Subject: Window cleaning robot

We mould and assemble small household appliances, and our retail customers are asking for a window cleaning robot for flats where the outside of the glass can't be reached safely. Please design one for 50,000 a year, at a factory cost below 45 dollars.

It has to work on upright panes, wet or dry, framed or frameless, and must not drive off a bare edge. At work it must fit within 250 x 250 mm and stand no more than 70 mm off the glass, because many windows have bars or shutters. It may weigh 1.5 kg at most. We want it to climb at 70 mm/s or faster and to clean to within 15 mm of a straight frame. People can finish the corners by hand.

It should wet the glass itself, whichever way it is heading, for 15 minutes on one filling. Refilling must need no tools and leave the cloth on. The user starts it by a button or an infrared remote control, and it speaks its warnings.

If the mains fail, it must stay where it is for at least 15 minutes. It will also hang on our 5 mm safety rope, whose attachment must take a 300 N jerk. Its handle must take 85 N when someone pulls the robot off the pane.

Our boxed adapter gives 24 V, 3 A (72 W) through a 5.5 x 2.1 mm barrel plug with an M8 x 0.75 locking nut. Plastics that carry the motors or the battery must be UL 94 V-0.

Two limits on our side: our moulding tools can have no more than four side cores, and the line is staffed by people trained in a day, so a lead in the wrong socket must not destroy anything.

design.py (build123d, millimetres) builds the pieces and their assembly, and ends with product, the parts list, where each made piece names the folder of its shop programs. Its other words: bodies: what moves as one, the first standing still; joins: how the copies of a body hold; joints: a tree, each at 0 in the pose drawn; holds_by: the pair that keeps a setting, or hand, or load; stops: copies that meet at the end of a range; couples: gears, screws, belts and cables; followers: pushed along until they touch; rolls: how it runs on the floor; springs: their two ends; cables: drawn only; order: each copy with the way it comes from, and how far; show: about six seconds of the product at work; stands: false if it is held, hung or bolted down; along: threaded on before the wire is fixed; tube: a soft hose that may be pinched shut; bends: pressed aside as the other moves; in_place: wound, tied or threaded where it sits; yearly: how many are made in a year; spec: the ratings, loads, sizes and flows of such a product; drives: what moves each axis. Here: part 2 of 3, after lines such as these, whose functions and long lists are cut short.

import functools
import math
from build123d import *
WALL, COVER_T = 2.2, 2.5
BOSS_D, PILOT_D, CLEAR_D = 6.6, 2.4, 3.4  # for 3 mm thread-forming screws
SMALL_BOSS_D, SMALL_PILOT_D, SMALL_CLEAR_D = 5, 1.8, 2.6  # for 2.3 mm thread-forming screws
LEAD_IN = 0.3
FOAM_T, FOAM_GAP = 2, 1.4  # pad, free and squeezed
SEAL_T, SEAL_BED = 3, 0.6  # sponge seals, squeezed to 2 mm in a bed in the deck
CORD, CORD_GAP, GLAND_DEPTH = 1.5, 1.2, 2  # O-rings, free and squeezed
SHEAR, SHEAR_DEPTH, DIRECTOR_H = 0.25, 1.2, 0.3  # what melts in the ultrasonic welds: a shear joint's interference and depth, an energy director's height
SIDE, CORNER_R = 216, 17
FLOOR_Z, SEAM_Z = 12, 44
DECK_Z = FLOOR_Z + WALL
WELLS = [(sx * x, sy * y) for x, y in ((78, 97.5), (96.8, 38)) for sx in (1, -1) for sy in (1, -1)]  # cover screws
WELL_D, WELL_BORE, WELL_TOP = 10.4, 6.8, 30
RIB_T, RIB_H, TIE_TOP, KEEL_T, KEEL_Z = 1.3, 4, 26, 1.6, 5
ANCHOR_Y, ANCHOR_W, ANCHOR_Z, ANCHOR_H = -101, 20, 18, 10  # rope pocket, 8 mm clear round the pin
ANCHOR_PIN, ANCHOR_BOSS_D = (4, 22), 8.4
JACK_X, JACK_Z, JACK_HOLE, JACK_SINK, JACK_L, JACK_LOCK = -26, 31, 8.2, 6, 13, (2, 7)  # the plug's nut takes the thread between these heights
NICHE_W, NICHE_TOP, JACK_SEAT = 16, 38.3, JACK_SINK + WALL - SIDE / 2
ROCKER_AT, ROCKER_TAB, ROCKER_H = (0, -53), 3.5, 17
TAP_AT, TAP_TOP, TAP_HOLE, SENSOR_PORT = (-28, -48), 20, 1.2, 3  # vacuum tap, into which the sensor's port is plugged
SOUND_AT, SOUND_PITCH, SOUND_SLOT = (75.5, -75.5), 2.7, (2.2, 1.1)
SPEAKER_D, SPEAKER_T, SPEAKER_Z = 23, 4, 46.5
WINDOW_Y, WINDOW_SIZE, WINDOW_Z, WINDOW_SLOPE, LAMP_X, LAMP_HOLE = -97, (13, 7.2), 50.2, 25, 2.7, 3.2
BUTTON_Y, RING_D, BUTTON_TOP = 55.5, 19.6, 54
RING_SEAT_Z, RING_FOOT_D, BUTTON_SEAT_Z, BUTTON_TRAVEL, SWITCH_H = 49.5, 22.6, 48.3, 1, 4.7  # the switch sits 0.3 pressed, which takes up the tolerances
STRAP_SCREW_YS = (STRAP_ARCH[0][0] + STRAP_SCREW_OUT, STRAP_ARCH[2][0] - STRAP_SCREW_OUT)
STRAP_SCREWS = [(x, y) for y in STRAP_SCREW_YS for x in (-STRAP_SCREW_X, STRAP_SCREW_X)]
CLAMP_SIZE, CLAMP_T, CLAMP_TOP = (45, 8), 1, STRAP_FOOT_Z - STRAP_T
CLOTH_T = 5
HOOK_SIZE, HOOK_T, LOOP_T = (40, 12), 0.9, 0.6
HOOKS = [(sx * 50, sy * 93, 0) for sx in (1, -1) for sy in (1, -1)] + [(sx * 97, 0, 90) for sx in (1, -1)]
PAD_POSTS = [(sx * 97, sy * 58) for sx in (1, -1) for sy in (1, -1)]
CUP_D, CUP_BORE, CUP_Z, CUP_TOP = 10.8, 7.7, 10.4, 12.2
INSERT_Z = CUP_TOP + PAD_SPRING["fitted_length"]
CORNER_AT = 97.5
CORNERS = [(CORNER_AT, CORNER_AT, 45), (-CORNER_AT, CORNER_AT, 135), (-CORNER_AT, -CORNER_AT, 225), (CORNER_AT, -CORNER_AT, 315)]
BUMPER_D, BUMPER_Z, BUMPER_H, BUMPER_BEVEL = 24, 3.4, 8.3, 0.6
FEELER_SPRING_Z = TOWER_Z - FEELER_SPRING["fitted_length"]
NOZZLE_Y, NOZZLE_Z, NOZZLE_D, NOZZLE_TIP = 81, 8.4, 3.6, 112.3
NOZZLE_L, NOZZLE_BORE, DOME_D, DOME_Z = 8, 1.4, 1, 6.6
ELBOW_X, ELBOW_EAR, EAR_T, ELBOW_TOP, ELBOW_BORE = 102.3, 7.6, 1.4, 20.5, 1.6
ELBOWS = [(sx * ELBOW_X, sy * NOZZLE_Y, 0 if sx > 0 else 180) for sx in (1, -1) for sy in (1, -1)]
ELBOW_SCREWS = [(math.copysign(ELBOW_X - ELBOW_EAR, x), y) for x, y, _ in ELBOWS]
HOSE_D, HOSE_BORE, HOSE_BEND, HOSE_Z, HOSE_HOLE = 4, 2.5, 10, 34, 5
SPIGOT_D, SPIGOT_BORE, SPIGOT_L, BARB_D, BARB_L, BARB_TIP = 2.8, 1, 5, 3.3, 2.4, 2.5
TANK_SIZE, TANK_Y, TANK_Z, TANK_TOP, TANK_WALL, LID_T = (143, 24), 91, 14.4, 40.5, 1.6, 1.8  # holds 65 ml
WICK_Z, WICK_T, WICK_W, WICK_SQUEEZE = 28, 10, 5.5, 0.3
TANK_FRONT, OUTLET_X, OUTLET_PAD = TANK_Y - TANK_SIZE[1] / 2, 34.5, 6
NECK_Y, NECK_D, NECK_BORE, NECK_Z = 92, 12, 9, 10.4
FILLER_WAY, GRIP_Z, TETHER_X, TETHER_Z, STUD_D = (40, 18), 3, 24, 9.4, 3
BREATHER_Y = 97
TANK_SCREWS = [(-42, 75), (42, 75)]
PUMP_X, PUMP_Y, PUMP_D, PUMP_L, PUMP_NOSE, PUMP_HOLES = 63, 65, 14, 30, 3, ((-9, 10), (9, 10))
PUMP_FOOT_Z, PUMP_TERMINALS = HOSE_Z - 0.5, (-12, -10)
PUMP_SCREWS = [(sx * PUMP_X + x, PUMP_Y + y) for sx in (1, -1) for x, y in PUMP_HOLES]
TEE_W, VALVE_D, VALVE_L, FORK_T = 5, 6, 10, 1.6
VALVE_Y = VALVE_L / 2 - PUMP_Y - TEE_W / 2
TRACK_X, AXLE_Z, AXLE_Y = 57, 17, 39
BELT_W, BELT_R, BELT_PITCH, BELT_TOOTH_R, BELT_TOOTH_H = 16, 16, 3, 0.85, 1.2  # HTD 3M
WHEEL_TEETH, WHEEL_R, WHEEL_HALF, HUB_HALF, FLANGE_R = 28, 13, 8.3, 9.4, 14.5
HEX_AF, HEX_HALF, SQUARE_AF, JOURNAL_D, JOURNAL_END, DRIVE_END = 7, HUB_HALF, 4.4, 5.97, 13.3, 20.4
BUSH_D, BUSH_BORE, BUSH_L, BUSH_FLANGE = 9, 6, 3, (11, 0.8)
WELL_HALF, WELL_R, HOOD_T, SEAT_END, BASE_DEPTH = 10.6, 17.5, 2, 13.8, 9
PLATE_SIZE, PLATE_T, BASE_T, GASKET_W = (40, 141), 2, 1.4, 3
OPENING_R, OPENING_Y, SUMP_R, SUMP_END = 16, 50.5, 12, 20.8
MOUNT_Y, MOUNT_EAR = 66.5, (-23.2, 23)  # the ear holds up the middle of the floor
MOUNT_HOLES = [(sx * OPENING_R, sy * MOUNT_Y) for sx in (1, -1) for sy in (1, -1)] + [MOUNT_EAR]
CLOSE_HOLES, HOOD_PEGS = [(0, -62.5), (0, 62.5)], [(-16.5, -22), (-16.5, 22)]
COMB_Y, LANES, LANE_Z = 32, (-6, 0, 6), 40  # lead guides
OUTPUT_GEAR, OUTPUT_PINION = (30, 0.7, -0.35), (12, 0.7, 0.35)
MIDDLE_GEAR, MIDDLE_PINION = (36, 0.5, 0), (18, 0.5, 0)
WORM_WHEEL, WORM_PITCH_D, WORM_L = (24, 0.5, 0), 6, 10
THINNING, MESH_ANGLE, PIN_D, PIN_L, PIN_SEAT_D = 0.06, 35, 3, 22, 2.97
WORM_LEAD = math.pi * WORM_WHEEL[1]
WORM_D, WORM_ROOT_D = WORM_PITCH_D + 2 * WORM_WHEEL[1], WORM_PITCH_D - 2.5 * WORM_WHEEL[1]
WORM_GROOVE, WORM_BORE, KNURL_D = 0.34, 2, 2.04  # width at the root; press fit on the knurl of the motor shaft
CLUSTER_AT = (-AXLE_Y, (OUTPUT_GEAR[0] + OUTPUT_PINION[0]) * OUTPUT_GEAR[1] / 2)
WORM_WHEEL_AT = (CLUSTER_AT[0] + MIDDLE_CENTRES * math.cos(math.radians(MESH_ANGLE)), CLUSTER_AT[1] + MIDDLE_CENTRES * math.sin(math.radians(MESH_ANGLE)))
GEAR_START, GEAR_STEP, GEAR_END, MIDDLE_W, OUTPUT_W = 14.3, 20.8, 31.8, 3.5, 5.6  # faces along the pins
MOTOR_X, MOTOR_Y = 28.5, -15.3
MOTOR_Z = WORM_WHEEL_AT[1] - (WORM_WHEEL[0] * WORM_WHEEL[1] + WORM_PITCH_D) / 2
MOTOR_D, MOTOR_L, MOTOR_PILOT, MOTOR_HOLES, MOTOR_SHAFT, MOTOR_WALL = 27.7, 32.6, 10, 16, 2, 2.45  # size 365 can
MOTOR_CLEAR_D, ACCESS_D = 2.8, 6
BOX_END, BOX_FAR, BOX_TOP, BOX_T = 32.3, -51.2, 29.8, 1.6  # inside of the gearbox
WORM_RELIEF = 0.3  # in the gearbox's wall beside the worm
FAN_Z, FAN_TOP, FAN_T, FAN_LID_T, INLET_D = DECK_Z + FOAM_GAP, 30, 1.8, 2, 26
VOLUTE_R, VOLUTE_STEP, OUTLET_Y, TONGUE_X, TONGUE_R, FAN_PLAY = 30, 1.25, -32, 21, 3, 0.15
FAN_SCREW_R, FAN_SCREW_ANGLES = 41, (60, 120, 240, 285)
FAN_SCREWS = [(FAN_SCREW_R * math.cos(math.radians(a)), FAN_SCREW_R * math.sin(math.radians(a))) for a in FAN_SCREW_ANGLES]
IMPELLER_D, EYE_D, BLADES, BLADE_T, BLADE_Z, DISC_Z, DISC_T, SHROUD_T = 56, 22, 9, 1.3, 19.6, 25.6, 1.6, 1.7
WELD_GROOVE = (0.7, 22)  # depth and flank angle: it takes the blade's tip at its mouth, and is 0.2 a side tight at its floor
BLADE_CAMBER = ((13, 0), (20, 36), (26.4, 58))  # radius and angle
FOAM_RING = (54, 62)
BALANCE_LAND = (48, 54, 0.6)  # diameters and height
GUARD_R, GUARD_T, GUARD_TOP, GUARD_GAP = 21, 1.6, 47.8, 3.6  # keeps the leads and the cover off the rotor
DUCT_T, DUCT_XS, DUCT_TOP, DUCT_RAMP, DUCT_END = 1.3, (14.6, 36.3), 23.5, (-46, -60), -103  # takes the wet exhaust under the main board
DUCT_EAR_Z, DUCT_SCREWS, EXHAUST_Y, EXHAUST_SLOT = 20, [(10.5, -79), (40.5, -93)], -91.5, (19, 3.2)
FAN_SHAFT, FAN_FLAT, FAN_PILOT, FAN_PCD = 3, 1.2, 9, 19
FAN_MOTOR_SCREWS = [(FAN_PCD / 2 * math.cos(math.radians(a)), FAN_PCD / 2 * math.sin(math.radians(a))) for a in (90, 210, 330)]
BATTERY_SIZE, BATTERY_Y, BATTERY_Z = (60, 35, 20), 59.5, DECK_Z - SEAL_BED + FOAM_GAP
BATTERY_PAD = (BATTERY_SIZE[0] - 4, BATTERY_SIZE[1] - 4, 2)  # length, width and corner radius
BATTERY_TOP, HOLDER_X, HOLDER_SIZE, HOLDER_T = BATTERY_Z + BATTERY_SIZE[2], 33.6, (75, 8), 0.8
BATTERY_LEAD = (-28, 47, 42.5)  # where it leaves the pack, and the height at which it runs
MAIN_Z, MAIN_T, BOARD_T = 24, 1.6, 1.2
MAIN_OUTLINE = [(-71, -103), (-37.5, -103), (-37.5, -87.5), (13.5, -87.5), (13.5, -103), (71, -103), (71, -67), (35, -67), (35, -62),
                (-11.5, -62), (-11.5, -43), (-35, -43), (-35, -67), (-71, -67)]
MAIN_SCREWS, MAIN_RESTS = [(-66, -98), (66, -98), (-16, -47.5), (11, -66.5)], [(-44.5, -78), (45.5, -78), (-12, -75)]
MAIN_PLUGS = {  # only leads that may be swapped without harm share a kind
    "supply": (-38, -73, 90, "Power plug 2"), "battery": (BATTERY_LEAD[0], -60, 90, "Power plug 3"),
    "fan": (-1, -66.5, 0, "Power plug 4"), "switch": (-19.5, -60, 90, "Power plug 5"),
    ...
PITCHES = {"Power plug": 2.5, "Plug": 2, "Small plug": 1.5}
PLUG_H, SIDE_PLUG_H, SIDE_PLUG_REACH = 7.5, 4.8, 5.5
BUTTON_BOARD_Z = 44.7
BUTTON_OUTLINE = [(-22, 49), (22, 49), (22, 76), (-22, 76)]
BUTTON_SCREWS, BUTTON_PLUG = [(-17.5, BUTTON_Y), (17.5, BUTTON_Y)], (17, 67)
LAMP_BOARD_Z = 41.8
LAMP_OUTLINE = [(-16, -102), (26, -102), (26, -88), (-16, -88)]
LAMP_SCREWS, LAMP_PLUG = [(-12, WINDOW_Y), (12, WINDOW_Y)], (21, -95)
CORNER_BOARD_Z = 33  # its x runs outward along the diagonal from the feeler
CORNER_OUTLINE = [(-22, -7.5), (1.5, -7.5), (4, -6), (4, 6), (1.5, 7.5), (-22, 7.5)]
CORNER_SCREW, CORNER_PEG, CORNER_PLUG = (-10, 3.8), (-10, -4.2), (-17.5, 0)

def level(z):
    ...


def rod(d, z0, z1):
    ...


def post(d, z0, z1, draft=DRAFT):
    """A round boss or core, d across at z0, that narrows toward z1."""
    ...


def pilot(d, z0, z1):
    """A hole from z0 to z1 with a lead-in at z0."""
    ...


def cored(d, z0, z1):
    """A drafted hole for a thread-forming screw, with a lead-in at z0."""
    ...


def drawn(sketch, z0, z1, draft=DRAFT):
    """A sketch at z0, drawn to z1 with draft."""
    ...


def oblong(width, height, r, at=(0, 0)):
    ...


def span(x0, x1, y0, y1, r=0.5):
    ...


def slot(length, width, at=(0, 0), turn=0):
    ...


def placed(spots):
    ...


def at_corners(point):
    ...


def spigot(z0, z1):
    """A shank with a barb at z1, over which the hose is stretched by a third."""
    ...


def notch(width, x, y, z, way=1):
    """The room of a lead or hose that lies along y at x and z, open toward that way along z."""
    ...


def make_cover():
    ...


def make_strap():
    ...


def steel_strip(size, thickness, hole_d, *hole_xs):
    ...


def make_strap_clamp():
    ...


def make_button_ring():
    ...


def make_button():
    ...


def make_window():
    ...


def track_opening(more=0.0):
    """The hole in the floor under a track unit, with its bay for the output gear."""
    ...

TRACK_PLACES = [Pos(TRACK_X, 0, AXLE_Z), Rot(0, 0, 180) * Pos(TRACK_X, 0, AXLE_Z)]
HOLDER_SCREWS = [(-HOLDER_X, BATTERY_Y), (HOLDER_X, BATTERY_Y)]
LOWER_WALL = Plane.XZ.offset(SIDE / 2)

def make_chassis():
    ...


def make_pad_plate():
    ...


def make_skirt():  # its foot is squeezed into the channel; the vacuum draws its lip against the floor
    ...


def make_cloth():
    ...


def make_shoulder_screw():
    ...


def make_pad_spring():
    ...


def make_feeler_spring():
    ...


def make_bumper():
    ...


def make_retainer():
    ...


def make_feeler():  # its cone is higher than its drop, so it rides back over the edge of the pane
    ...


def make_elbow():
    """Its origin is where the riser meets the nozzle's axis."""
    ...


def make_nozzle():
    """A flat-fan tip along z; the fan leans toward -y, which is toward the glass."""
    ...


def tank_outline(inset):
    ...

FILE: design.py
def make_tank():
    with BuildPart() as tank:
        add(drawn(tank_outline(0), TANK_TOP, TANK_Z, 1))
        with Locations((0, NECK_Y)):
            add(post(NECK_D, TANK_Z, NECK_Z))
        outlets = [Plane.XZ.offset(-TANK_FRONT).location * Pos(x, HOSE_Z) for x in (-OUTLET_X, OUTLET_X)]
        with Locations(*outlets):
            add(spigot(-0.5, SPIGOT_L))
        for x in (-OUTLET_X, OUTLET_X):  # pads, on which the mould parts through the barbs
            pad = span(x - OUTLET_PAD / 2, x + OUTLET_PAD / 2, TANK_FRONT - 0.2, TANK_FRONT + 1, 0.3)
            add([drawn(pad, HOSE_Z, TANK_TOP), drawn(pad, HOSE_Z, HOSE_Z - OUTLET_PAD / 2)])
        add(drawn(tank_outline(TANK_WALL), TANK_TOP, TANK_Z + TANK_WALL, 1), mode=Mode.SUBTRACT)
        with Locations(*outlets):
            add(rod(SPIGOT_BORE, -2.5, SPIGOT_L), mode=Mode.SUBTRACT)
        with Locations((0, NECK_Y)):
            add([post(NECK_BORE, NECK_Z, TANK_Z + TANK_WALL), post(NECK_BORE + 0.8, NECK_Z, NECK_Z + 0.5, 45)], mode=Mode.SUBTRACT)
    return tank.part


def make_tank_lid():
    with BuildPart() as lid:
        with BuildSketch(level(TANK_TOP)):
            add(tank_outline(0))
            with Locations(*TANK_SCREWS):
                add(slot(14, 8, (0, 3), 90))
                Circle(CLEAR_D / 2, mode=Mode.SUBTRACT)
            with Locations((0, BREATHER_Y)):
                Circle(1, mode=Mode.SUBTRACT)
        extrude(amount=LID_T)
        add([drawn(tank_outline(TANK_WALL - SHEAR), TANK_TOP, TANK_TOP - SHEAR_DEPTH, 1), drawn(tank_outline(TANK_WALL + 0.05), TANK_TOP, TANK_TOP - 2.4, 1)])  # shear joint and its pilot
        add(drawn(tank_outline(TANK_WALL + 1.2), TANK_TOP - 2.4, TANK_TOP, 1), mode=Mode.SUBTRACT)
    return lid.part


def make_wick():  # it lines the tank's walls and covers both outlets, so that it dips into the water in every heading
    with BuildPart() as wick:
        with BuildSketch():
            add(tank_outline(TANK_WALL + 0.15 - WICK_SQUEEZE))
            add(oblong(TANK_SIZE[0] - 2 * (TANK_WALL + WICK_W), TANK_SIZE[1] - 2 * (TANK_WALL + WICK_W), 2, (0, TANK_Y)), mode=Mode.SUBTRACT)
        extrude(amount=WICK_T)
    return wick.part


def make_filler_cap():  # a plug with a fin to pinch, on a tether
    flange, tether = -1.6, TETHER_Z - NECK_Z
    with BuildPart() as cap:
        add(rod(NECK_BORE + 0.6, 0, 5.4))
        chamfer(cap.edges().sort_by(Axis.Z)[-1], 0.8)
        add([rod(NECK_D + 2, 0, flange), drawn(slot(NECK_D, 3, turn=90), flange, GRIP_Z - NECK_Z, 2), drawn(span(0, TETHER_X, -2, 2), 0, tether, 0)])
        add(post(NECK_BORE - 3.4, 5.4, 0), mode=Mode.SUBTRACT)
        with Locations((TETHER_X, 0)):
            add(rod(STUD_D + 3, tether, FLOOR_Z - NECK_Z))
            add(rod(STUD_D - 0.4, tether, FLOOR_Z - NECK_Z), mode=Mode.SUBTRACT)
    return cap.part


# ---- Track unit

def hood_form(grow, bottom):
    """The arch over the belt, grown by that much from its inner face."""
    with BuildPart() as arch:
        with BuildSketch(Plane.YZ):
            SlotCenterToCenter(2 * AXLE_Y, 2 * (WELL_R + grow))
        extrude(amount=OPENING_R, both=True)
        add(drawn(oblong(2 * (WELL_HALF + grow), PLATE_SIZE[1], 1), bottom, BOX_TOP), mode=Mode.INTERSECT)
    return arch.part


def box_form(grow):
    """The gearbox, grown by that much from its inner face."""
    near = MOTOR_Y - MOTOR_WALL + 0.14 + grow * 1.6
    with BuildPart() as box:
        add(drawn(span(SEAT_END - grow, BOX_END + grow, BOX_FAR - grow, near, 0.8 + grow), 0, BOX_TOP + grow))
        split(bisect_by=Plane((0, BOX_FAR - grow, 18 + 0.4 * grow)).rotated((45, 0, 0)), keep=Keep.BOTTOM)
    return box.part


def track_plate():
    with BuildSketch() as s:
        RectangleRounded(*PLATE_SIZE, 4)
        add([span(0, BOX_END + BOX_T + 0.1, BOX_FAR - BOX_T - 0.1, MOTOR_Y - 0.1, 2.5), span(0, SUMP_END + 6, BOX_FAR - 5.5, -AXLE_Y, 2.5)])
        add(slot(14, 7.2, (MOUNT_EAR[0] + 3.4, MOUNT_EAR[1])))
        with Locations(*MOUNT_HOLES):
            Circle(CLEAR_D / 2, mode=Mode.SUBTRACT)
    return s.sketch


def along_axle(y, z=0.0):
    return Plane.YZ.location * Pos(y, z)


def bush_seats():
    """Four half seats; the one beside the output gear is open toward it."""
    seats = [along_axle(y) * rod(BUSH_D, -SEAT_END + 0.1, SEAT_END - 0.1) for y in (-AXLE_Y, AXLE_Y)]
    return [*seats, along_axle(-AXLE_Y) * rod(BUSH_D, 0, GEAR_START)]


MOTOR_PLACE = Pos(MOTOR_X, MOTOR_Y, MOTOR_Z) * Rot(90, 0, 0)
PIN_START = BOX_END + BOX_T - 0.2 - PIN_L


def make_track_hood():
    with BuildPart() as hood:
        with BuildSketch():
            add(track_plate())
            with Locations(*HOOD_PEGS):
                Circle(1.35, mode=Mode.SUBTRACT)
        extrude(amount=PLATE_T)
        add([hood_form(HOOD_T, 0), box_form(BOX_T)])
        add([drawn(oblong(2 * (SEAT_END + 1.7), BUSH_D + 4, 1, (0, y)), 0, BUSH_D / 2 + 2) for y in (-AXLE_Y, AXLE_Y)])
        add(drawn(span(MOTOR_X, MOTOR_X + MOTOR_HOLES / 2 + 4, MOTOR_Y - MOTOR_WALL - 0.14, MOTOR_Y + 0.2), 0, MOTOR_Z + 5))
        with Locations(*CLOSE_HOLES):
            add(post(BOSS_D, 0, 9))
        add([drawn(oblong(RIB_T, 6, 0.3, (0, math.copysign(abs(y) - 4.5, y))), 0, 7.5) for _, y in CLOSE_HOLES])
        for y in (-COMB_Y, COMB_Y):
            add(drawn(oblong(19, 1.4, 0.3, (0, y)), WELL_R + 1, LANE_Z - AXLE_Z + 2))
            with Locations(*[Plane.XZ.location * Pos(x, LANE_Z - AXLE_Z + 2, -y) for x in LANES]):
                add(Solid.extrude(slot(6.8, 2.8, turn=90).face().moved(Pos(0, 0, -1)), (0, 0, 2)), mode=Mode.SUBTRACT)
        add([hood_form(0, 0), box_form(0), *bush_seats()], mode=Mode.SUBTRACT)
        add(drawn(oblong(2 * (BOX_END + WORM_RELIEF - MOTOR_X), WORM_L + 3, 0.5, (MOTOR_X, WORM_WHEEL_AT[0])), 0, MOTOR_Z + WORM_D / 2), mode=Mode.SUBTRACT)
        with Locations(*CLOSE_HOLES):
            add(cored(PILOT_D, 0, 7.4), mode=Mode.SUBTRACT)
        with Locations(along_axle(*CLUSTER_AT), along_axle(*WORM_WHEEL_AT)):
            add(rod(PIN_SEAT_D, PIN_START, BOX_END + BOX_T + 1), mode=Mode.SUBTRACT)
        with Locations(MOTOR_PLACE):
            add([rod(MOTOR_D + 0.6, 0, -2), pilot(MOTOR_PILOT + 0.1, 0, MOTOR_WALL + 0.3)], mode=Mode.SUBTRACT)
            with GridLocations(MOTOR_HOLES, 0, 2, 1):
                add(rod(MOTOR_CLEAR_D, 0, MOTOR_WALL + 0.3), mode=Mode.SUBTRACT)
            with Locations((-MOTOR_HOLES / 2, 0)):  # way in for the inner motor screw
                add(rod(ACCESS_D, MOTOR_Y - BOX_FAR - 1, MOTOR_Y - BOX_FAR + 3), mode=Mode.SUBTRACT)
    return hood.part


def make_track_base():
    reach = AXLE_Y + WELL_R + 0.3
    with BuildPart() as base:
        with BuildSketch():
            add(track_plate())
            with Locations(*CLOSE_HOLES):
                Circle(CLEAR_D / 2, mode=Mode.SUBTRACT)
        extrude(amount=-BASE_T)
        add(drawn(oblong(2 * WELL_HALF + 3.8, 2 * reach + 3.8, 3.8), 0, -BASE_DEPTH))
        add([drawn(oblong(2 * (SEAT_END + 1.7), BUSH_D + 4, 1, (0, y)), 0, -BUSH_D / 2 - 2) for y in (-AXLE_Y, AXLE_Y)])
        drum = along_axle(-AXLE_Y) * rod(2 * SUMP_R + 3.6, 0, BOX_END)
        add(drum & drawn(span(SEAT_END - 1.8, SUMP_END + 1.8, -PLATE_SIZE[1] / 2, 0), 0, -BELT_R))
        drum = along_axle(-AXLE_Y) * rod(2 * SUMP_R, 0, BOX_END)
        add(drum & drawn(span(SEAT_END, SUMP_END, -PLATE_SIZE[1] / 2, 0), 0, -BELT_R), mode=Mode.SUBTRACT)
        add([drawn(oblong(2 * WELL_HALF, 2 * reach, 2), 0, -BASE_DEPTH - 1), *bush_seats()], mode=Mode.SUBTRACT)
        with Locations(*HOOD_PEGS):
            add(post(2.6, 0, PLATE_T, 3))
    return base.part


def make_track_gasket():
    with BuildPart() as gasket:
        with BuildSketch():
            add(track_opening(GASKET_W + 0.2))
            add(track_opening(0.1), mode=Mode.SUBTRACT)
        extrude(amount=SEAL_T)
    return gasket.part


def belt_teeth():
    r, spots = WHEEL_R - BELT_TOOTH_H + BELT_TOOTH_R, []
    for side in (1, -1):
        spots += [(side * (k * BELT_PITCH - AXLE_Y), -side * r) for k in range(round(2 * AXLE_Y / BELT_PITCH))]
        turns = [2 * math.pi * k / WHEEL_TEETH for k in range(WHEEL_TEETH // 2)]
        spots += [(side * (AXLE_Y + r * math.sin(t)), -side * r * math.cos(t)) for t in turns]
    return spots


def make_belt():  # bought; 80 teeth of 3 mm pitch
    with BuildPart() as belt:
        with BuildSketch():
            SlotCenterToCenter(2 * AXLE_Y, 2 * BELT_R)
            SlotCenterToCenter(2 * AXLE_Y, 2 * WHEEL_R, mode=Mode.SUBTRACT)
            with Locations(*belt_teeth()):
                Circle(BELT_TOOTH_R)
        extrude(amount=BELT_W / 2, both=True)
    return belt.part


def hexagon(across):
    with BuildSketch() as s:
        RegularPolygon(across / 2, 6, major_radius=False)
    return s.sketch


def make_wheel():  # 28 grooves for an HTD 3M belt
    with BuildPart() as wheel:
        add(post(2 * WHEEL_R + 0.1, WHEEL_HALF, -WHEEL_HALF))
        chamfer(wheel.edges().sort_by(Axis.Z)[0], LEAD_IN)
        with PolarLocations(WHEEL_R, WHEEL_TEETH):
            add(drawn(slot(2 * BELT_TOOTH_H + 0.45, 2 * BELT_TOOTH_R + 0.35), -WHEEL_HALF, WHEEL_HALF, 0.55), mode=Mode.SUBTRACT)
        add(rod(2 * FLANGE_R, WHEEL_HALF, HUB_HALF))
        for side in (1, -1):
            add(post(2 * WHEEL_R - 5.6, side * HUB_HALF, side * 1), mode=Mode.SUBTRACT)
            add(post(HEX_AF + 4.2, side * 1, side * HUB_HALF))
            add(drawn(hexagon(HEX_AF + 0.25), side * HUB_HALF, 0, 0.55), mode=Mode.SUBTRACT)
    return wheel.part


def axle(end):
    with BuildPart() as shaft:
        add(rod(JOURNAL_D, -JOURNAL_END, end))
        chamfer(shaft.edges().filter_by(GeomType.CIRCLE), LEAD_IN)
        with BuildSketch():
            add(hexagon(HEX_AF))
        extrude(amount=HEX_HALF, both=True)
        if end > GEAR_START:  # square for the output gear
            with BuildSketch(level(GEAR_START - 0.1)):
                Circle(JOURNAL_D)
                Rectangle(SQUARE_AF, SQUARE_AF, mode=Mode.SUBTRACT)
            extrude(amount=end, mode=Mode.SUBTRACT)
    return shaft.part


def make_drive_axle():
    return axle(DRIVE_END)


def make_idler_axle():
    return axle(JOURNAL_END)


def toothed(teeth, module, shift, eased=(0, 0)):
    """A 20 degree involute outline with a tooth on +x; eased sets the trailing and the leading flank back by those angles."""
    pressure, pitch = math.radians(20), teeth * module / 2
    base, root, tip = pitch * math.cos(pressure), pitch - module * (1.25 - shift), pitch + module * (1 + shift)
    involute = lambda angle: math.tan(angle) - angle
    half = lambda r: (math.pi / 2 + 2 * shift * math.tan(pressure) - THINNING / module) / teeth + involute(pressure) - involute(math.acos(min(base / r, 1)))
    start, edges = max(base, root), []
    for k in range(teeth):
        at = lambda r, side, k=k: Vector(r, 0).rotate(Axis.Z, 360 * k / teeth + side * (math.degrees(half(r)) - eased[side > 0]))
        for side in (-1, 1):
            edges.append(Edge.make_three_point_arc(*[at(r, side) for r in (start, 0.55 * start + 0.45 * tip, tip)]))
            if root < base:
                edges.append(Edge.make_line(at(root, side), at(base, side)))
        edges += [Edge.make_line(at(tip, -1), at(tip, 1)), Edge.make_line(at(root, 1), at(root, -1, k + 1))]
    face = Face(Wire(edges))
    return face if face.normal_at().Z > 0 else -face


def spur(gear, z0, z1):
    return Solid.extrude(Pos(0, 0, z0) * toothed(*gear), (0, 0, z1 - z0))


GEAR_MIDDLE = (GEAR_START + GEAR_END) / 2


def gear_bore():
    """Drafted from both ends to a running fit in the middle."""
    return post(PIN_D + 0.06, GEAR_MIDDLE, GEAR_START, -0.5) + post(PIN_D + 0.06, GEAR_MIDDLE, GEAR_END, -0.5) + post(PIN_D + 0.7, GEAR_END, GEAR_END - LEAD_IN, 45)


def make_output_gear():  # pressed on its square, whose flats bear 16 MPa at the current limit; its hub takes the end thrust
    rim, end = GEAR_START + OUTPUT_W, DRIVE_END - 0.1
    with BuildPart() as gear:
        add(spur(OUTPUT_GEAR, GEAR_START, rim))
        for face, web, hub in ((GEAR_START, GEAR_START + 1.6, GEAR_START), (rim, rim - 1.6, end)):
            add(post(15.4, face, web, 2), mode=Mode.SUBTRACT)
            add(post(JOURNAL_D + 4.6, web, hub, 2))
        with BuildSketch(level(GEAR_START)):
            RectangleRounded(SQUARE_AF - 0.04, SQUARE_AF - 0.04, 0.2)
        extrude(amount=end - GEAR_START, mode=Mode.SUBTRACT)
        add(post(SQUARE_AF + 2 * LEAD_IN, GEAR_START, GEAR_START + 2 * LEAD_IN, 45), mode=Mode.SUBTRACT)
    return gear.part


def make_cluster_gear():
    with BuildPart() as gear:
        add([spur(OUTPUT_PINION, GEAR_START, GEAR_STEP), spur(MIDDLE_GEAR, GEAR_STEP, GEAR_STEP + MIDDLE_W)])
        add(post(13.6, GEAR_STEP + MIDDLE_W, GEAR_STEP + 2, 2), mode=Mode.SUBTRACT)
        add(post(6.2, GEAR_STEP + 2, GEAR_END))
        add(gear_bore(), mode=Mode.SUBTRACT)
    return gear.part


def make_worm_wheel():  # right-hand helix on one half of each flank, so that it leaves a plain mould
    half = 1.8
    twist = math.degrees(half * WORM_LEAD / (math.pi * WORM_PITCH_D) / (WORM_WHEEL[0] * WORM_WHEEL[1] / 2))
    with BuildPart() as gear:
        sections = ((-half, (0.2, twist)), (0, (0, 0)), (half, (twist, 0.2)))
        add(Solid.make_loft([(Pos(0, 0, MOTOR_X + z) * toothed(*WORM_WHEEL, eased)).outer_wire() for z, eased in sections], True))
        add(spur(MIDDLE_PINION, GEAR_STEP - 0.2, MOTOR_X - half))
        add([post(6.2, GEAR_STEP - 0.2, GEAR_START), post(6.2, MOTOR_X + half, GEAR_END)])
        add(gear_bore(), mode=Mode.SUBTRACT)
    return gear.part


def make_worm():  # single start, right-hand, lead angle 4.8 degrees
    over = WORM_D / 2 + 0.2
    flare = WORM_GROOVE / 2 + (over - WORM_ROOT_D / 2) * math.tan(math.radians(20))
    with BuildPart() as turn:
        with BuildSketch(Plane.XZ):
            Polygon((WORM_ROOT_D / 2, -WORM_GROOVE / 2), (over, -flare), (over, flare), (WORM_ROOT_D / 2, WORM_GROOVE / 2), align=None)
        sweep(path=Edge.make_helix(WORM_LEAD, WORM_LEAD, WORM_PITCH_D / 2), is_frenet=True)
    with BuildPart() as worm:
        Cylinder(WORM_D / 2, WORM_L, rotation=(0, 0, 100))
        for k in range(-4, 4):
            add(Pos(0, 0, k * WORM_LEAD) * turn.part, mode=Mode.SUBTRACT)
        add(pilot(WORM_BORE, -WORM_L / 2, WORM_L / 2), mode=Mode.SUBTRACT)
    return worm.part


# ---- Fan

def volute(grow, mouth=OUTLET_Y):
    """A four-arc spiral that opens clockwise into an outlet toward -y."""
    s, r = VOLUTE_STEP / 2, VOLUTE_R + grow
    tongue = (TONGUE_X - grow, -s - math.sqrt(r**2 - (TONGUE_X - grow + s) ** 2))
    turns = [tongue, (-s, -s - r), (-3 * s - r, s), (s, 5 * s + r), (7 * s + r, -s)]
    with BuildSketch() as spiral:
        with BuildLine():
            Polyline(tongue, (tongue[0], mouth), (turns[4][0], mouth), turns[4])
            for k in (3, 2, 1, 0):
                RadiusArc(turns[k + 1], turns[k], -r - k * VOLUTE_STEP)
        make_face()
        fillet(spiral.vertices().sort_by_distance(tongue)[0], TONGUE_R - grow)
    return spiral.sketch


def fan_ears():
    with BuildSketch() as ears:
        with Locations(*placed([(x, y, turn) for (x, y), turn in zip(FAN_SCREWS, FAN_SCREW_ANGLES)])):
            add(slot(20, 8, (-6, 0)))
            Circle(CLEAR_D / 2, mode=Mode.SUBTRACT)
    return ears.sketch


def make_fan_case():
    with BuildPart() as case:
        add(drawn(volute(FAN_T + FAN_PLAY), FAN_TOP, FAN_Z))
        with BuildSketch(level(FAN_TOP)):
            add(fan_ears())
        extrude(amount=-FAN_LID_T)
        add(drawn(volute(FAN_PLAY, OUTLET_Y - 3), FAN_TOP, FAN_Z + FAN_T), mode=Mode.SUBTRACT)
        add(pilot(INLET_D, FAN_Z, FAN_Z + FAN_T), mode=Mode.SUBTRACT)
    return case.part


def make_fan_lid():
    with BuildPart() as lid:
        with BuildSketch(level(FAN_TOP)):
            add(volute(FAN_T + FAN_PLAY, OUTLET_Y - 3))  # it laps over the duct
            add(fan_ears())
            Circle(FAN_PILOT / 2 + 0.05, mode=Mode.SUBTRACT)
            with Locations(*FAN_MOTOR_SCREWS):
                Circle(MOTOR_CLEAR_D / 2, mode=Mode.SUBTRACT)
        extrude(amount=FAN_LID_T)
        with BuildSketch(level(FAN_TOP)):  # locating lip
            add(volute(0))
            add(volute(-1.2, OUTLET_Y - 1), mode=Mode.SUBTRACT)
        extrude(amount=-1.2)
        top = FAN_TOP + FAN_LID_T
        add(post(2 * (GUARD_R + GUARD_T), top, GUARD_TOP) - post(2 * GUARD_R, GUARD_TOP, top))
        with PolarLocations(GUARD_R, 8):  # ways for cooling air and the motor's lead
            add(drawn(oblong(8, GUARD_GAP + 0.4, 1), GUARD_TOP, top), mode=Mode.SUBTRACT)
        x, _, z = BATTERY_LEAD
        add(drawn(oblong(7, KEEL_T, 0.3, (x, 0)), top, z + 2.5) - notch(3.4, x, 0, z))  # clip of the battery's lead
    return lid.part


def duct_form(inset):
    """The duct at that depth under its skin; its room runs out through the mouth and the underside."""
    (left, right), (upper, lower), past = DUCT_XS, DUCT_RAMP, 2 if inset else 0
    mouth, mouth_x = OUTLET_Y - 0.1 + past, TONGUE_X - FAN_T
    with BuildSketch() as plan:
        Polygon((mouth_x + inset, mouth), (mouth_x + inset, OUTLET_Y - 4), (left + inset, upper - 4), (left + inset, DUCT_END + inset), (right - inset, DUCT_END + inset), (right - inset, mouth), align=None)
    with BuildPart() as form:
        with BuildSketch(Plane.YZ):
            Polygon((0, 0), (0, FAN_TOP - inset), (upper + inset / 4, FAN_TOP - inset), (lower + inset / 4, DUCT_TOP - inset), (-SIDE, DUCT_TOP - inset), (-SIDE, 0), align=None)
        extrude(amount=SIDE / 2)
        add(drawn(plan.sketch, DECK_Z, FAN_TOP + 1), mode=Mode.INTERSECT)
    return form.part


def make_exhaust_duct():  # the deck is its floor
    with BuildPart() as duct:
        add(duct_form(0))
        for x, y in DUCT_SCREWS:
            with BuildSketch(level(DUCT_EAR_Z)):
                add(slot(12, 6, (x + math.copysign(3, sum(DUCT_XS) / 2 - x), y)))
                with Locations((x, y)):
                    Circle(SMALL_CLEAR_D / 2, mode=Mode.SUBTRACT)
            extrude(amount=DUCT_T)
        add(duct_form(DUCT_T), mode=Mode.SUBTRACT)
    return duct.part


def blade(thickness):
    """Curved back against the clockwise turn."""
    with BuildSketch() as s:
        SlotArc(Edge.make_three_point_arc(*[Vector(r, 0).rotate(Axis.Z, a) for r, a in BLADE_CAMBER]), thickness)
    return s.sketch


def flatted(d, flat):
    with BuildSketch() as s:
        Circle(d / 2)
        with Locations((flat + d / 2, 0)):
            Rectangle(d, d, mode=Mode.SUBTRACT)
    return s.sketch


def make_impeller():
    with BuildPart() as impeller:
        add(rod(IMPELLER_D, DISC_Z, DISC_Z + DISC_T))
        with PolarLocations(0, BLADES):
            add(drawn(blade(BLADE_T), DISC_Z, BLADE_Z))
        add([post(7.2, DISC_Z, BLADE_Z), post(10, DISC_Z, DISC_Z - 1.5, 45)])
        with BuildSketch(level(BLADE_Z)):
            add(flatted(FAN_SHAFT - 0.03, FAN_FLAT))
        extrude(amount=DISC_Z + DISC_T - BLADE_Z, mode=Mode.SUBTRACT)
    return impeller.part


def make_impeller_shroud():  # the wheel is balanced on its rotor to G6.3 by cutting into the land
    top = BLADE_Z + WELD_GROOVE[0]
    with BuildPart() as shroud:
        add([rod(IMPELLER_D, top - SHROUD_T, top), post(EYE_D + 2.6, top - SHROUD_T, FAN_Z + 0.6)])
        inner, outer, high = BALANCE_LAND
        add(post(outer, top - SHROUD_T, top - SHROUD_T - high, 20) - post(inner, top - SHROUD_T, top - SHROUD_T - high, -20))
        add([post(EYE_D, top, FAN_Z), post(EYE_D + 1.4, top, top - 0.8, 45)], mode=Mode.SUBTRACT)
        with PolarLocations(0, BLADES):
            add(drawn(blade(BLADE_T), top, BLADE_Z, WELD_GROOVE[1]), mode=Mode.SUBTRACT)
    return shroud.part


def make_fan_seal():
    with BuildPart() as seal:
        with BuildSketch():
            Circle(FOAM_RING[1] / 2)
            Circle(FOAM_RING[0] / 2, mode=Mode.SUBTRACT)
        extrude(amount=SEAL_T)
    return seal.part


# ---- Battery and boards

def make_battery_pad():
    with BuildPart() as pad:
        with BuildSketch():
            RectangleRounded(*BATTERY_PAD)
        extrude(amount=FOAM_T)
    return pad.part


def make_battery_holder():
    return steel_strip(HOLDER_SIZE, HOLDER_T, SMALL_CLEAR_D, HOLDER_X)


MAIN_HOLES = [(*at, 3.2) for at in MAIN_SCREWS]
BUTTON_HOLES = [(*at, SMALL_CLEAR_D) for at in BUTTON_SCREWS]
LAMP_HOLES = [(*at, SMALL_CLEAR_D) for at in LAMP_SCREWS]
CORNER_HOLES = [(*CORNER_SCREW, SMALL_CLEAR_D), (*CORNER_PEG, 2.2)]
BOARD_R = 1


def bare_board(outline, holes, thickness):
    with BuildPart() as board:
        with BuildSketch() as s:
            Polygon(*outline, align=None)
            fillet(s.vertices(), BOARD_R)
            for x, y, d in holes:
                with Locations((x, y)):
                    Circle(d / 2, mode=Mode.SUBTRACT)
        extrude(amount=thickness)
    return board.part


def make_main_board():
    return bare_board(MAIN_OUTLINE, MAIN_HOLES, MAIN_T)


def make_button_board():
    return bare_board(BUTTON_OUTLINE, BUTTON_HOLES, BOARD_T)


def make_lamp_board():
    return bare_board(LAMP_OUTLINE, LAMP_HOLES, BOARD_T)


def make_corner_board():
    return bare_board(CORNER_OUTLINE, CORNER_HOLES, BOARD_T)


# ---- Bought parts, to their catalogue sizes

UP = (Align.CENTER, Align.CENTER, Align.MIN)


def pan_screw(d, length, pointed=True):
    head, high = (1.9 * d, 0.83 * d) if pointed else (2 * d, 0.84 * d)
    tip = [(0.1 * d, -length), (d / 2, 0.8 * d - length)] if pointed else [(d / 2 - 0.3, -length), (d / 2, 0.3 - length)]
    with BuildPart() as screw:
        with BuildSketch(Plane.XZ):
            Polygon((0, -length), *tip, (d / 2, 0), (head / 2, 0), (head / 2, 0.52 * high), (0.31 * head, high), (0, high), align=None)
        revolve(axis=Axis.Z)
        with BuildSketch(level(high)):
            Rectangle(d, 0.22 * d)
            Rectangle(0.22 * d, d)
        extrude(amount=-0.55 * high, mode=Mode.SUBTRACT)
    return screw.part


def dowel(d, length):
    with BuildPart() as pin:
        Cylinder(d / 2, length, align=UP)
        chamfer(pin.edges().filter_by(GeomType.CIRCLE), d / 10)
    return pin.part


def make_gear_pin():
    with BuildPart() as pin:
        add([dowel(PIN_D, PIN_L), rod(PIN_D + 0.06, PIN_L - BOX_T + 0.4, PIN_L - LEAD_IN)])  # knurl
    return pin.part


def sleeve(d, bore, z0, z1):
    with BuildPart() as tube:
        add(rod(d, z0, z1))
        add(rod(bore, z0, z1), mode=Mode.SUBTRACT)
    return tube.part


def tape(thickness):
    with BuildPart() as strip:
        with BuildSketch():
            RectangleRounded(*HOOK_SIZE, 2)
        extrude(amount=thickness)
    return strip.part


def make_bush():
    with BuildPart() as bush:
        add([rod(BUSH_D, 0, BUSH_L), rod(BUSH_FLANGE[0], 0, -BUSH_FLANGE[1])])
        add(pilot(BUSH_BORE, -BUSH_FLANGE[1], BUSH_L), mode=Mode.SUBTRACT)
    return bush.part


ENCODER_L, ENCODER_PLUG = 5, (-10, 7.2, -MOTOR_L - 7)


def make_track_motor():
    with BuildPart() as motor:
        add(rod(MOTOR_D, 0, -MOTOR_L))
        fillet(motor.edges().sort_by(Axis.Z)[-1], 1)
        add([rod(MOTOR_PILOT, 0, MOTOR_WALL - 0.1), rod(MOTOR_D - 3, -MOTOR_L, -MOTOR_L - ENCODER_L)])
        with Locations(Vector(ENCODER_PLUG) + Vector(4, 0, 0.5)):
            Box(8, 4.4, 5)
        add(rod(MOTOR_SHAFT + 0.04, MOTOR_WALL, -MOTOR_L + 1), mode=Mode.SUBTRACT)
        add(rod(17, -6, -MOTOR_L + 4), mode=Mode.SUBTRACT)
        with GridLocations(MOTOR_HOLES, 0, 2, 1):
            add(rod(2.5, 0, -4), mode=Mode.SUBTRACT)
    return motor.part


def make_track_armature():
    with BuildPart() as rotor:
        tip = MOTOR_Y - WORM_WHEEL_AT[0] + WORM_L / 2
        add([rod(MOTOR_SHAFT, -MOTOR_L + 1.2, tip), rod(KNURL_D, tip - WORM_L + 1, tip - 1), rod(16.4, -6.2, -MOTOR_L + 4.2)])
    return rotor.part


FAN_MOTOR_Z, FAN_LEAD = FAN_TOP + FAN_LID_T, (0, -19.5, 2)


def make_fan_stator():
    with BuildPart() as stator:
        add([rod(34, 0, 4), rod(FAN_PILOT, 0, -FAN_LID_T), rod(8, 4, 12.6), rod(22.4, 5.5, 11.5)])
        with Locations((0, FAN_LEAD[1] + 2.5, 0)):
            Box(10, 5, 4, align=UP)
        add(rod(FAN_SHAFT + 0.04, -FAN_LID_T, 13), mode=Mode.SUBTRACT)
        with Locations(*FAN_MOTOR_SCREWS):
            add(rod(2.5, 0, 4), mode=Mode.SUBTRACT)
    return stator.part


def make_fan_rotor():
    with BuildPart() as rotor:
        add(rod(28, 4.6, 14.3))
        chamfer(rotor.edges().sort_by(Axis.Z)[-1], 1)
        add(rod(23, 4.6, 12.8), mode=Mode.SUBTRACT)
        with PolarLocations(7.5, 5):
            add(rod(4.5, 12, 15), mode=Mode.SUBTRACT)
        add(rod(FAN_SHAFT, DISC_Z + DISC_T - FAN_MOTOR_Z, 13))
        with BuildSketch(level(BLADE_Z - FAN_MOTOR_Z)):
            add(flatted(FAN_SHAFT, FAN_FLAT))
        extrude(amount=DISC_Z + DISC_T - BLADE_Z)
    return rotor.part


def make_pump():
    """It pumps toward +x, through the valve in its nose; foot and terminals lie in its middle plane, so it mounts either way up."""
    nose = PUMP_L / 2 + PUMP_NOSE
    with BuildPart() as pump:
        with Locations(Plane.YZ):
            add([rod(PUMP_D, -PUMP_L / 2, PUMP_L / 2), rod(8, PUMP_L / 2, nose)])
            add([spigot(-PUMP_L / 2, -PUMP_L / 2 - SPIGOT_L), spigot(nose, nose + SPIGOT_L)])
        with BuildSketch():
            add(span(-12.5, 12.5, 0, 13, 2))
            with Locations(*PUMP_HOLES):
                Circle(SMALL_CLEAR_D / 2, mode=Mode.SUBTRACT)
        extrude(amount=HOSE_Z - PUMP_FOOT_Z, both=True)
        with Locations(PUMP_TERMINALS):
            Box(5, 5, 5, align=(Align.CENTER, Align.MIN, Align.CENTER))
        with Locations(Plane.YZ):
            add(rod(SPIGOT_BORE, -PUMP_L, PUMP_L), mode=Mode.SUBTRACT)
    return pump.part


def make_tee():
    arms, tip = [Rot(90, 0, 0), Rot(-90, 0, 0), Rot(0, -90, 0)], TEE_W / 2 + SPIGOT_L - 0.5
    with BuildPart() as tee:
        Box(TEE_W, TEE_W, TEE_W)
        with Locations(*arms):
            add(spigot(TEE_W / 2, tip))
        Box(1.6, 1.6, 1.6, mode=Mode.SUBTRACT)
        with Locations(*arms):
            add(rod(SPIGOT_BORE, 0, tip), mode=Mode.SUBTRACT)
    return tee.part


def make_valve():
    with BuildPart() as valve:
        with Locations(Plane.XZ):
            add([rod(VALVE_D, -VALVE_L / 2, VALVE_L / 2), *[spigot(side * VALVE_L / 2, side * (VALVE_L / 2 + SPIGOT_L)) for side in (1, -1)]])
            add(rod(SPIGOT_BORE, -VALVE_L - 1, VALVE_L + 1), mode=Mode.SUBTRACT)
    return valve.part


def hose(*corners):
    with BuildPart() as tube:
        with BuildLine() as way:
            FilletPolyline(*corners, radius=HOSE_BEND) if len(corners) > 2 else Line(*corners)
        with BuildSketch(Plane(corners[0], z_dir=Vector(corners[1]) - Vector(corners[0]))):
            Circle(HOSE_D / 2)
            Circle(HOSE_BORE / 2, mode=Mode.SUBTRACT)
        sweep(path=way.wire())
    return tube.part


def make_feed_hose():
    return hose((OUTLET_X, TANK_FRONT - 0.4, 0), (OUTLET_X, PUMP_Y, 0), (PUMP_X - PUMP_L / 2 - 0.4, PUMP_Y, 0))


def make_pump_hose():
    return hose((PUMP_X + PUMP_L / 2 + PUMP_NOSE + 0.2, PUMP_Y, 0), (ELBOW_X - TEE_W / 2 - 0.2, PUMP_Y, 0))


def make_side_hose():
    return hose((0, PUMP_Y - TEE_W / 2 - 0.2, 0), (0, VALVE_Y + VALVE_L / 2 + 0.2, 0))


def make_nozzle_hose():
    return hose((0, PUMP_Y + TEE_W / 2 + 0.2, HOSE_Z), (0, NOZZLE_Y, HOSE_Z), (0, NOZZLE_Y, DECK_Z + 0.6))

def make_battery():
    with BuildPart() as pack:
        Box(*BATTERY_SIZE, align=UP)
        fillet(pack.edges().filter_by(Axis.X), 2)
    return pack.part


def make_speaker():
    with BuildPart() as speaker:
        add([rod(SPEAKER_D, 0, -2.6), rod(13, -2.6, -SPEAKER_T)])
        add(post(SPEAKER_D - 3, 0, -1, 70), mode=Mode.SUBTRACT)
    return speaker.part


def make_jack():
    with BuildPart() as jack:
        add([rod(11, 0, JACK_LOCK[0]), rod(8, *JACK_LOCK), rod(8, 0, -8), rod(6.5, -8, -JACK_L)])
        add(rod(5.7, JACK_LOCK[1], -3), mode=Mode.SUBTRACT)  # takes a 5.5 x 2.1 barrel plug with an M8 x 0.75 lock nut
        add(rod(2, JACK_LOCK[1] - 2, -3))
    return jack.part


def make_jack_nut():
    with BuildPart() as nut:
        with BuildSketch():
            add(hexagon(13))
            Circle(4, mode=Mode.SUBTRACT)
        extrude(amount=4)
    return nut.part


def make_rocker():
    with BuildPart() as switch:
        Box(21, 15, 2, align=UP)
        with Locations((0, 0, -11)):
            Box(18.9, 12.6, 11, align=UP)
        with BuildSketch(Plane.XZ):  # spring catches
            Polygon((-9.4, -9), (9.4, -9), (10, -WALL - 0.05), (-10, -WALL - 0.05), align=None)
        extrude(amount=2.5, both=True)
        with Locations((-ROCKER_TAB, 0, -ROCKER_H), (ROCKER_TAB, 0, -ROCKER_H)):
            Box(0.8, 4.8, 6, align=UP)
        with BuildSketch(Plane.XZ):
            Polygon((-8, 2), (8, 2), (8, 5), (0, 3.2), (-8, 3), align=None)
        extrude(amount=5, both=True)
    return switch.part


def plug(kind):
    """A keyed upright board socket with its plug in it."""
    ways, pitch = int(kind[-1]), PITCHES[kind[:-2]]
    width = 2.3 * pitch
    with BuildPart() as pair:
        Box((ways + 1) * pitch, width, 6, align=UP)
        Box((ways + 0.6) * pitch, width - 1, PLUG_H, align=UP)
        with Locations((0, width / 2, 2)):
            Box((ways - 1) * pitch, 1, 4, align=UP, mode=Mode.SUBTRACT)
    return pair.part


def side_plug(ways):
    """The same, lying on the board with its mouth toward -y."""
    with BuildPart() as pair:
        Box((ways + 1) * 2, 7.6, SIDE_PLUG_H, align=UP)
        with Locations((0, 1.5 - SIDE_PLUG_REACH, SIDE_PLUG_H / 2)):
            Box((ways + 0.6) * 2, 3, SIDE_PLUG_H - 1.2)
        with Locations((0, -2.8, SIDE_PLUG_H)):
            Box((ways - 1) * 2, 2, 1, mode=Mode.SUBTRACT)
    return pair.part


def make_light_gate():
    with BuildPart() as gate:
        Box(6, 13, 10, align=UP)
        with Locations((0, 0, 3)):
            Box(6, 5, 7, align=UP, mode=Mode.SUBTRACT)
    return gate.part


def make_pressure_sensor():
    with BuildPart() as sensor:
        Box(7, 7, 3.5, align=UP)
        Box(10, 6, 0.3, align=UP)
        add(rod(SENSOR_PORT, 3.5, 9.5))
        chamfer(sensor.edges().sort_by(Axis.Z)[-1], LEAD_IN)
        add(rod(1, 3, 9.5), mode=Mode.SUBTRACT)
    return sensor.part


def o_ring(bore):
    with BuildPart() as ring:
        Torus((bore + CORD) / 2, CORD / 2)
    return ring.part


def make_switch_body():
    with BuildPart() as body:
        Box(6, 6, 3.4, align=UP)
        add(rod(3.6, 2.4 - BUTTON_TRAVEL, 3.4), mode=Mode.SUBTRACT)
    return body.part


def make_lamp():
    with BuildPart() as lamp:
        add([rod(3.8, 0, 1), rod(3, 1, 5.2)])
        fillet(lamp.edges().sort_by(Axis.Z)[-1], 1.4)
    return lamp.part


# ---- Assembly

HEIGHT = CORNER_AT + BUMPER_D / 2
UPRIGHT = Pos(0, 0, HEIGHT) * Rot(90, 0, 0)
OVER = Rot(180, 0, 0)
SIDES = (1, -1)


def stood(piece, *places):
    return [UPRIGHT * place * piece for place in places]


def on(points, z, turn=Rot()):
    return [Pos(x, y, z) * turn for x, y in points]


def in_tracks(*places):
    return [unit * place for unit in TRACK_PLACES for place in places]


def in_corners(place):
    return [corner * place for corner in placed(CORNERS)]


def on_main(kind):
    return [Pos(x, y, MAIN_Z + MAIN_T) * Rot(0, 0, turn) for x, y, turn, its in MAIN_PLUGS.values() if its == kind]


if __name__ == "__main__":
    here, long_screw, short_screw, small_screw = Pos(), pan_screw(3, 10), pan_screw(3, 8), pan_screw(2.3, 6)
    motor_screw, lamp = pan_screw(2.5, 5, False), make_lamp()
    clamp_z = CLAMP_TOP - CLAMP_T
    mirrored = [Pos(0, 0, HOSE_Z), Pos(0, 0, HOSE_Z) * Rot(0, 180, 0)]
    wall = LOWER_WALL.location * Pos(JACK_X, JACK_Z)
    bushes = [along_axle(y) * turn * Pos(0, 0, WELL_HALF - 0.1) for y in (-AXLE_Y, AXLE_Y) for turn in (here, OVER)]
    assembly = Compound(children=[
        *stood(make_chassis(), here),  # Chassis
        *stood(make_cover(), here),  # Cover
        *stood(long_screw, *on(WELLS, WELL_TOP - 2, OVER)),  # Cover screw
        *stood(make_strap(), here),  # Strap
        *stood(make_strap_clamp(), *[Pos(0, y, clamp_z) for y in STRAP_SCREW_YS]),  # Strap clamp
        *stood(long_screw, *on(STRAP_SCREWS, clamp_z, OVER)),  # Strap screw
        *stood(make_button_ring(), Pos(0, BUTTON_Y)),  # Button ring
        *stood(make_button(), Pos(0, BUTTON_Y)),  # Button
        *stood(make_window(), Pos(0, WINDOW_Y)),  # Window
        *stood(make_speaker(), Pos(*SOUND_AT, SPEAKER_Z)),  # Speaker
        *stood(make_pad_plate(), here),  # Pad plate
        *stood(make_skirt(), here),  # Skirt
        *stood(tape(HOOK_T), *[Pos(0, 0, CLOTH_T + LOOP_T) * place for place in placed(HOOKS)]),  # Hook strip
        *stood(tape(LOOP_T), *[Pos(0, 0, CLOTH_T) * place for place in placed(HOOKS)]),  # Loop strip
        *stood(make_cloth(), here),  # Cloth
        *stood(make_shoulder_screw(), *on(PAD_POSTS, CUP_Z, OVER)),  # Shoulder screw
        *stood(make_pad_spring(), *on(PAD_POSTS, CUP_TOP)),  # Pad spring
        *stood(sleeve(4, 3, 0, -5), *on(PAD_POSTS, INSERT_Z, OVER)),  # Insert
        *stood(make_bumper(), *in_corners(here)),  # Bumper
        *stood(make_retainer(), *in_corners(here)),  # Retainer
        *stood(make_feeler(), *in_corners(here)),  # Feeler
        *stood(make_feeler_spring(), *in_corners(Pos(0, 0, FEELER_SPRING_Z))),  # Feeler spring
        *stood(make_track_hood(), *in_tracks(here)),  # Track hood
        *stood(make_track_base(), *in_tracks(here)),  # Track base
        *stood(make_track_gasket(), *in_tracks(Pos(0, 0, DECK_Z - SEAL_BED - AXLE_Z))),  # Track gasket
        *stood(make_belt(), *in_tracks(along_axle(0))),  # Belt
        *stood(make_wheel(), *in_tracks(along_axle(-AXLE_Y), along_axle(AXLE_Y) * OVER)),  # Wheel
        *stood(make_drive_axle(), *in_tracks(along_axle(-AXLE_Y))),  # Drive axle
        *stood(make_idler_axle(), *in_tracks(along_axle(AXLE_Y))),  # Idler axle
        *stood(make_bush(), *in_tracks(*bushes)),  # Bush
        *stood(make_output_gear(), *in_tracks(along_axle(-AXLE_Y))),  # Output gear
        *stood(make_cluster_gear(), *in_tracks(along_axle(*CLUSTER_AT))),  # Cluster gear
        *stood(make_worm_wheel(), *in_tracks(along_axle(*WORM_WHEEL_AT) * Rot(0, 0, 360 / WORM_WHEEL[0]))),  # Worm wheel
        *stood(make_gear_pin(), *in_tracks(*[along_axle(*at) * Pos(0, 0, PIN_START) for at in (CLUSTER_AT, WORM_WHEEL_AT)])),  # Gear pin
        *stood(make_worm(), *in_tracks(MOTOR_PLACE * Pos(0, 0, MOTOR_Y - WORM_WHEEL_AT[0]) * Rot(0, 0, 90))),  # Worm
        *stood(make_track_motor(), *in_tracks(MOTOR_PLACE)),  # Track motor
        *stood(make_track_armature(), *in_tracks(MOTOR_PLACE)),  # Track armature
        *stood(motor_screw, *in_tracks(*[MOTOR_PLACE * Pos(side * MOTOR_HOLES / 2, 0, MOTOR_WALL + 0.02) for side in SIDES])),  # Track motor screw
        *stood(short_screw, *in_tracks(*on(CLOSE_HOLES, -BASE_T, OVER))),  # Track base screw
        *stood(long_screw, *in_tracks(*on(MOUNT_HOLES, PLATE_T))),  # Track mount screw
        *stood(make_fan_seal(), Pos(0, 0, DECK_Z - SEAL_BED)),  # Fan seal
        *stood(make_fan_case(), here),  # Fan case
        *stood(make_fan_lid(), here),  # Fan lid
        *stood(make_impeller(), here),  # Impeller
        *stood(make_impeller_shroud(), here),  # Impeller shroud
        *stood(make_fan_stator(), Pos(0, 0, FAN_MOTOR_Z)),  # Fan stator
        *stood(make_fan_rotor(), Pos(0, 0, FAN_MOTOR_Z)),  # Fan rotor
        *stood(motor_screw, *on(FAN_MOTOR_SCREWS, FAN_TOP, OVER)),  # Fan motor screw
        *stood(long_screw, *on(FAN_SCREWS, FAN_MOTOR_Z)),  # Fan screw
        *stood(make_exhaust_duct(), here),  # Exhaust duct
        *stood(small_screw, *on(DUCT_SCREWS, DUCT_EAR_Z + DUCT_T)),  # Duct screw
        *stood(make_tank(), here),  # Tank
        *stood(make_wick(), Pos(0, 0, WICK_Z)),  # Wick
        *stood(o_ring(NECK_D), Pos(0, NECK_Y, DECK_Z - GLAND_DEPTH + CORD / 2)),  # Neck seal
        *stood(make_tank_lid(), here),  # Tank lid
        *stood(sleeve(7, 0.5, 0, 0.3), Pos(0, BREATHER_Y, TANK_TOP + LID_T)),  # Breather
        *stood(make_filler_cap(), Pos(0, NECK_Y, NECK_Z)),  # Filler cap
        *stood(short_screw, *on(TANK_SCREWS, TANK_TOP + LID_T)),  # Tank screw
        *stood(make_pump(), *[place * Pos(PUMP_X, PUMP_Y) for place in mirrored]),  # Pump
        *stood(small_screw, *on(PUMP_SCREWS, 2 * HOSE_Z - PUMP_FOOT_Z)),  # Pump screw
        *stood(make_tee(), *[place * Pos(ELBOW_X, PUMP_Y) for place in mirrored]),  # Tee
        *stood(make_feed_hose(), *mirrored),  # Feed hose
        *stood(make_pump_hose(), *mirrored),  # Pump hose
        *stood(make_side_hose(), *[Pos(side * ELBOW_X, 0, HOSE_Z) for side in SIDES]),  # Side hose
        *stood(make_valve(), *[Pos(side * ELBOW_X, VALVE_Y, HOSE_Z) for side in SIDES]),  # Check valve
        *stood(make_nozzle_hose(), *placed([(x, 0, 0 if y > 0 else 180) for x, y, _ in ELBOWS])),  # Nozzle hose
        *stood(make_elbow(), *[Pos(0, 0, NOZZLE_Z) * place for place in placed(ELBOWS)]),  # Elbow
        *stood(make_nozzle(), *[place * along_axle(0, NOZZLE_Z) * Pos(0, 0, NOZZLE_TIP - NOZZLE_L - ELBOW_X) for place in placed(ELBOWS)]),  # Nozzle
        *stood(small_screw, *on(ELBOW_SCREWS, NOZZLE_Z, OVER)),  # Elbow screw
        *stood(make_battery_pad(), Pos(0, BATTERY_Y, DECK_Z - SEAL_BED)),  # Battery pad
        *stood(make_battery(), Pos(0, BATTERY_Y, BATTERY_Z)),  # Battery
        *stood(make_battery_holder(), Pos(0, BATTERY_Y, BATTERY_TOP)),  # Battery holder
        *stood(small_screw, *on(HOLDER_SCREWS, BATTERY_TOP + HOLDER_T)),  # Holder screw
        *stood(dowel(*ANCHOR_PIN), Pos(0, ANCHOR_Y, FLOOR_Z)),  # Anchor pin
        *stood(make_jack(), wall * Pos(0, 0, -JACK_SINK)),  # Supply socket
        *stood(make_jack_nut(), wall * Pos(0, 0, -SIDE / 2 - JACK_SEAT) * OVER),  # Socket nut
        *stood(make_rocker(), Pos(*ROCKER_AT, FLOOR_Z) * OVER),  # Main switch
        *stood(make_main_board(), Pos(0, 0, MAIN_Z)),  # Main board
        *stood(short_screw, *on(MAIN_SCREWS, MAIN_Z + MAIN_T)),  # Main board screw
        *stood(plug("Power plug 2"), *on_main("Power plug 2")),  # Power plug 2
        *stood(plug("Power plug 3"), *on_main("Power plug 3")),  # Power plug 3
        *stood(plug("Power plug 4"), *on_main("Power plug 4")),  # Power plug 4
        *stood(plug("Power plug 5"), *on_main("Power plug 5")),  # Power plug 5
        *stood(plug("Plug 2"), *on_main("Plug 2")),  # Plug 2
        *stood(plug("Plug 3"), *on_main("Plug 3")),  # Plug 3
        *stood(plug("Plug 4"), *on_main("Plug 4")),  # Plug 4
        *stood(plug("Plug 5"), *on_main("Plug 5")),  # Plug 5
        *stood(plug("Plug 6"), *on_main("Plug 6")),  # Plug 6
        *stood(plug("Small plug 2"), *on_main("Small plug 2")),  # Small plug 2
        *stood(make_pressure_sensor(), Pos(*TAP_AT, MAIN_Z) * OVER),  # Pressure sensor
        *stood(o_ring(SENSOR_PORT), Pos(*TAP_AT, TAP_TOP - GLAND_DEPTH + CORD / 2)),  # Sensor seal
        *stood(side_plug(3), *in_corners(Pos(*CORNER_PLUG, CORNER_BOARD_Z) * Rot(0, 0, 90) * OVER)),  # Side plug 3
        *stood(make_corner_board(), *in_corners(Pos(0, 0, CORNER_BOARD_Z))),  # Corner board
        *stood(make_light_gate(), *in_corners(Pos(0, 0, CORNER_BOARD_Z) * OVER)),  # Light gate
        *stood(small_screw, *on(at_corners(CORNER_SCREW), CORNER_BOARD_Z + BOARD_T)),  # Corner board screw
        *stood(make_button_board(), Pos(0, 0, BUTTON_BOARD_Z)),  # Button board
        *stood(make_switch_body(), Pos(0, BUTTON_Y, BUTTON_BOARD_Z + BOARD_T)),  # Tactile switch
        *stood(rod(3.5, 2.4, SWITCH_H), Pos(0, BUTTON_Y, BUTTON_BOARD_Z + BOARD_T)),  # Tactile plunger
        *stood(side_plug(6), Pos(*BUTTON_PLUG, BUTTON_BOARD_Z) * Rot(0, 0, -90) * OVER),  # Side plug 6
        *stood(small_screw, *on(BUTTON_SCREWS, BUTTON_BOARD_Z, OVER)),  # Button board screw
        *stood(make_lamp_board(), Pos(0, 0, LAMP_BOARD_Z)),  # Lamp board
        *stood(lamp, Pos(-LAMP_X, WINDOW_Y, LAMP_BOARD_Z + BOARD_T)),  # Status lamp
        *stood(lamp, Pos(LAMP_X, WINDOW_Y, LAMP_BOARD_Z + BOARD_T)),  # Infrared eye
        *stood(side_plug(4), Pos(*LAMP_PLUG, LAMP_BOARD_Z) * Rot(0, 0, -90) * OVER),  # Side plug 4
        *stood(small_screw, *on(LAMP_SCREWS, LAMP_BOARD_Z, OVER)),  # Lamp board screw
    ])


# ---- Product

def spot(x, y, z):
    return [round(x, 3), round(-z, 3), round(y + HEIGHT, 3)]


def way(x, y, z):
    return [round(x, 4), round(-z, 4), round(y, 4)]


OUT, IN = way(0, 0, 1), way(0, 0, -1)  # away from the glass, toward it


def copies(name, count, first=1):
    return [f"{name}-{k}" for k in range(first, first + count)]


def put(names, source, travel):
    return {"put": names if isinstance(names, list) else [names], "from": source, "travel": travel}


def made(name, material, finish, **more):
    return {name: {"folder": name.lower().replace(" ", "_"), "material": material, "finish": finish, **more}}


def bought(name, what, finish, grams, **more):
    return {name: {"bought": what, "finish": finish, "grams": grams, **more}}


def tapped(places, depth):
    return [{"male": False, "d": 2.5, "pitch": 0.45, "from": [x, y, 0], "to": [x, y, depth]} for x, y in places]


def loom(colours, d, *corners, stuff="plastic"):
    """One wire of each colour, bundled along straight runs, with bends of a little over three diameters."""
    colours, points = colours.split(), [Vector(corner) for corner in corners]
    ring = (d + 0.06) / 2 / math.sin(math.pi / len(colours)) if len(colours) > 1 else 0
    runs = [(b - a).normalized() for a, b in zip(points, points[1:])]
    aside = Plane((0, 0, 0), z_dir=runs[0]).x_dir * ring
    stops = [(points[0], runs[0], aside)]
    for corner, before, after in zip(points[1:], runs, runs[1:]):
        angle = before.get_angle(after)
        back = (3.3 * d + ring) * math.tan(math.radians(angle) / 2)
        stops.append((corner - before * back, before, aside))
        aside = aside.rotate(Axis((0, 0, 0), before.cross(after)), angle)
        stops.append((corner + after * back, after, aside))
    stops.append((points[-1], runs[-1], aside))
    stops = [stop for stop, following in zip(stops, stops[1:]) if (stop[0] - following[0]).length > 0.5] + stops[-1:]
    return [{"d": d, "finish": f"{colour} {stuff}",
             "through": [["frame", spot(*(at + aside.rotate(Axis((0, 0, 0), run), 360 * k / len(colours)))), way(*run)] for at, run, aside in stops]}
            for k, colour in enumerate(colours)]


def down_to(name, z=LANE_Z):
    x, y, _, _ = MAIN_PLUGS[name]
    return (x, y, z), (x, y, MAIN_Z + MAIN_T + PLUG_H)
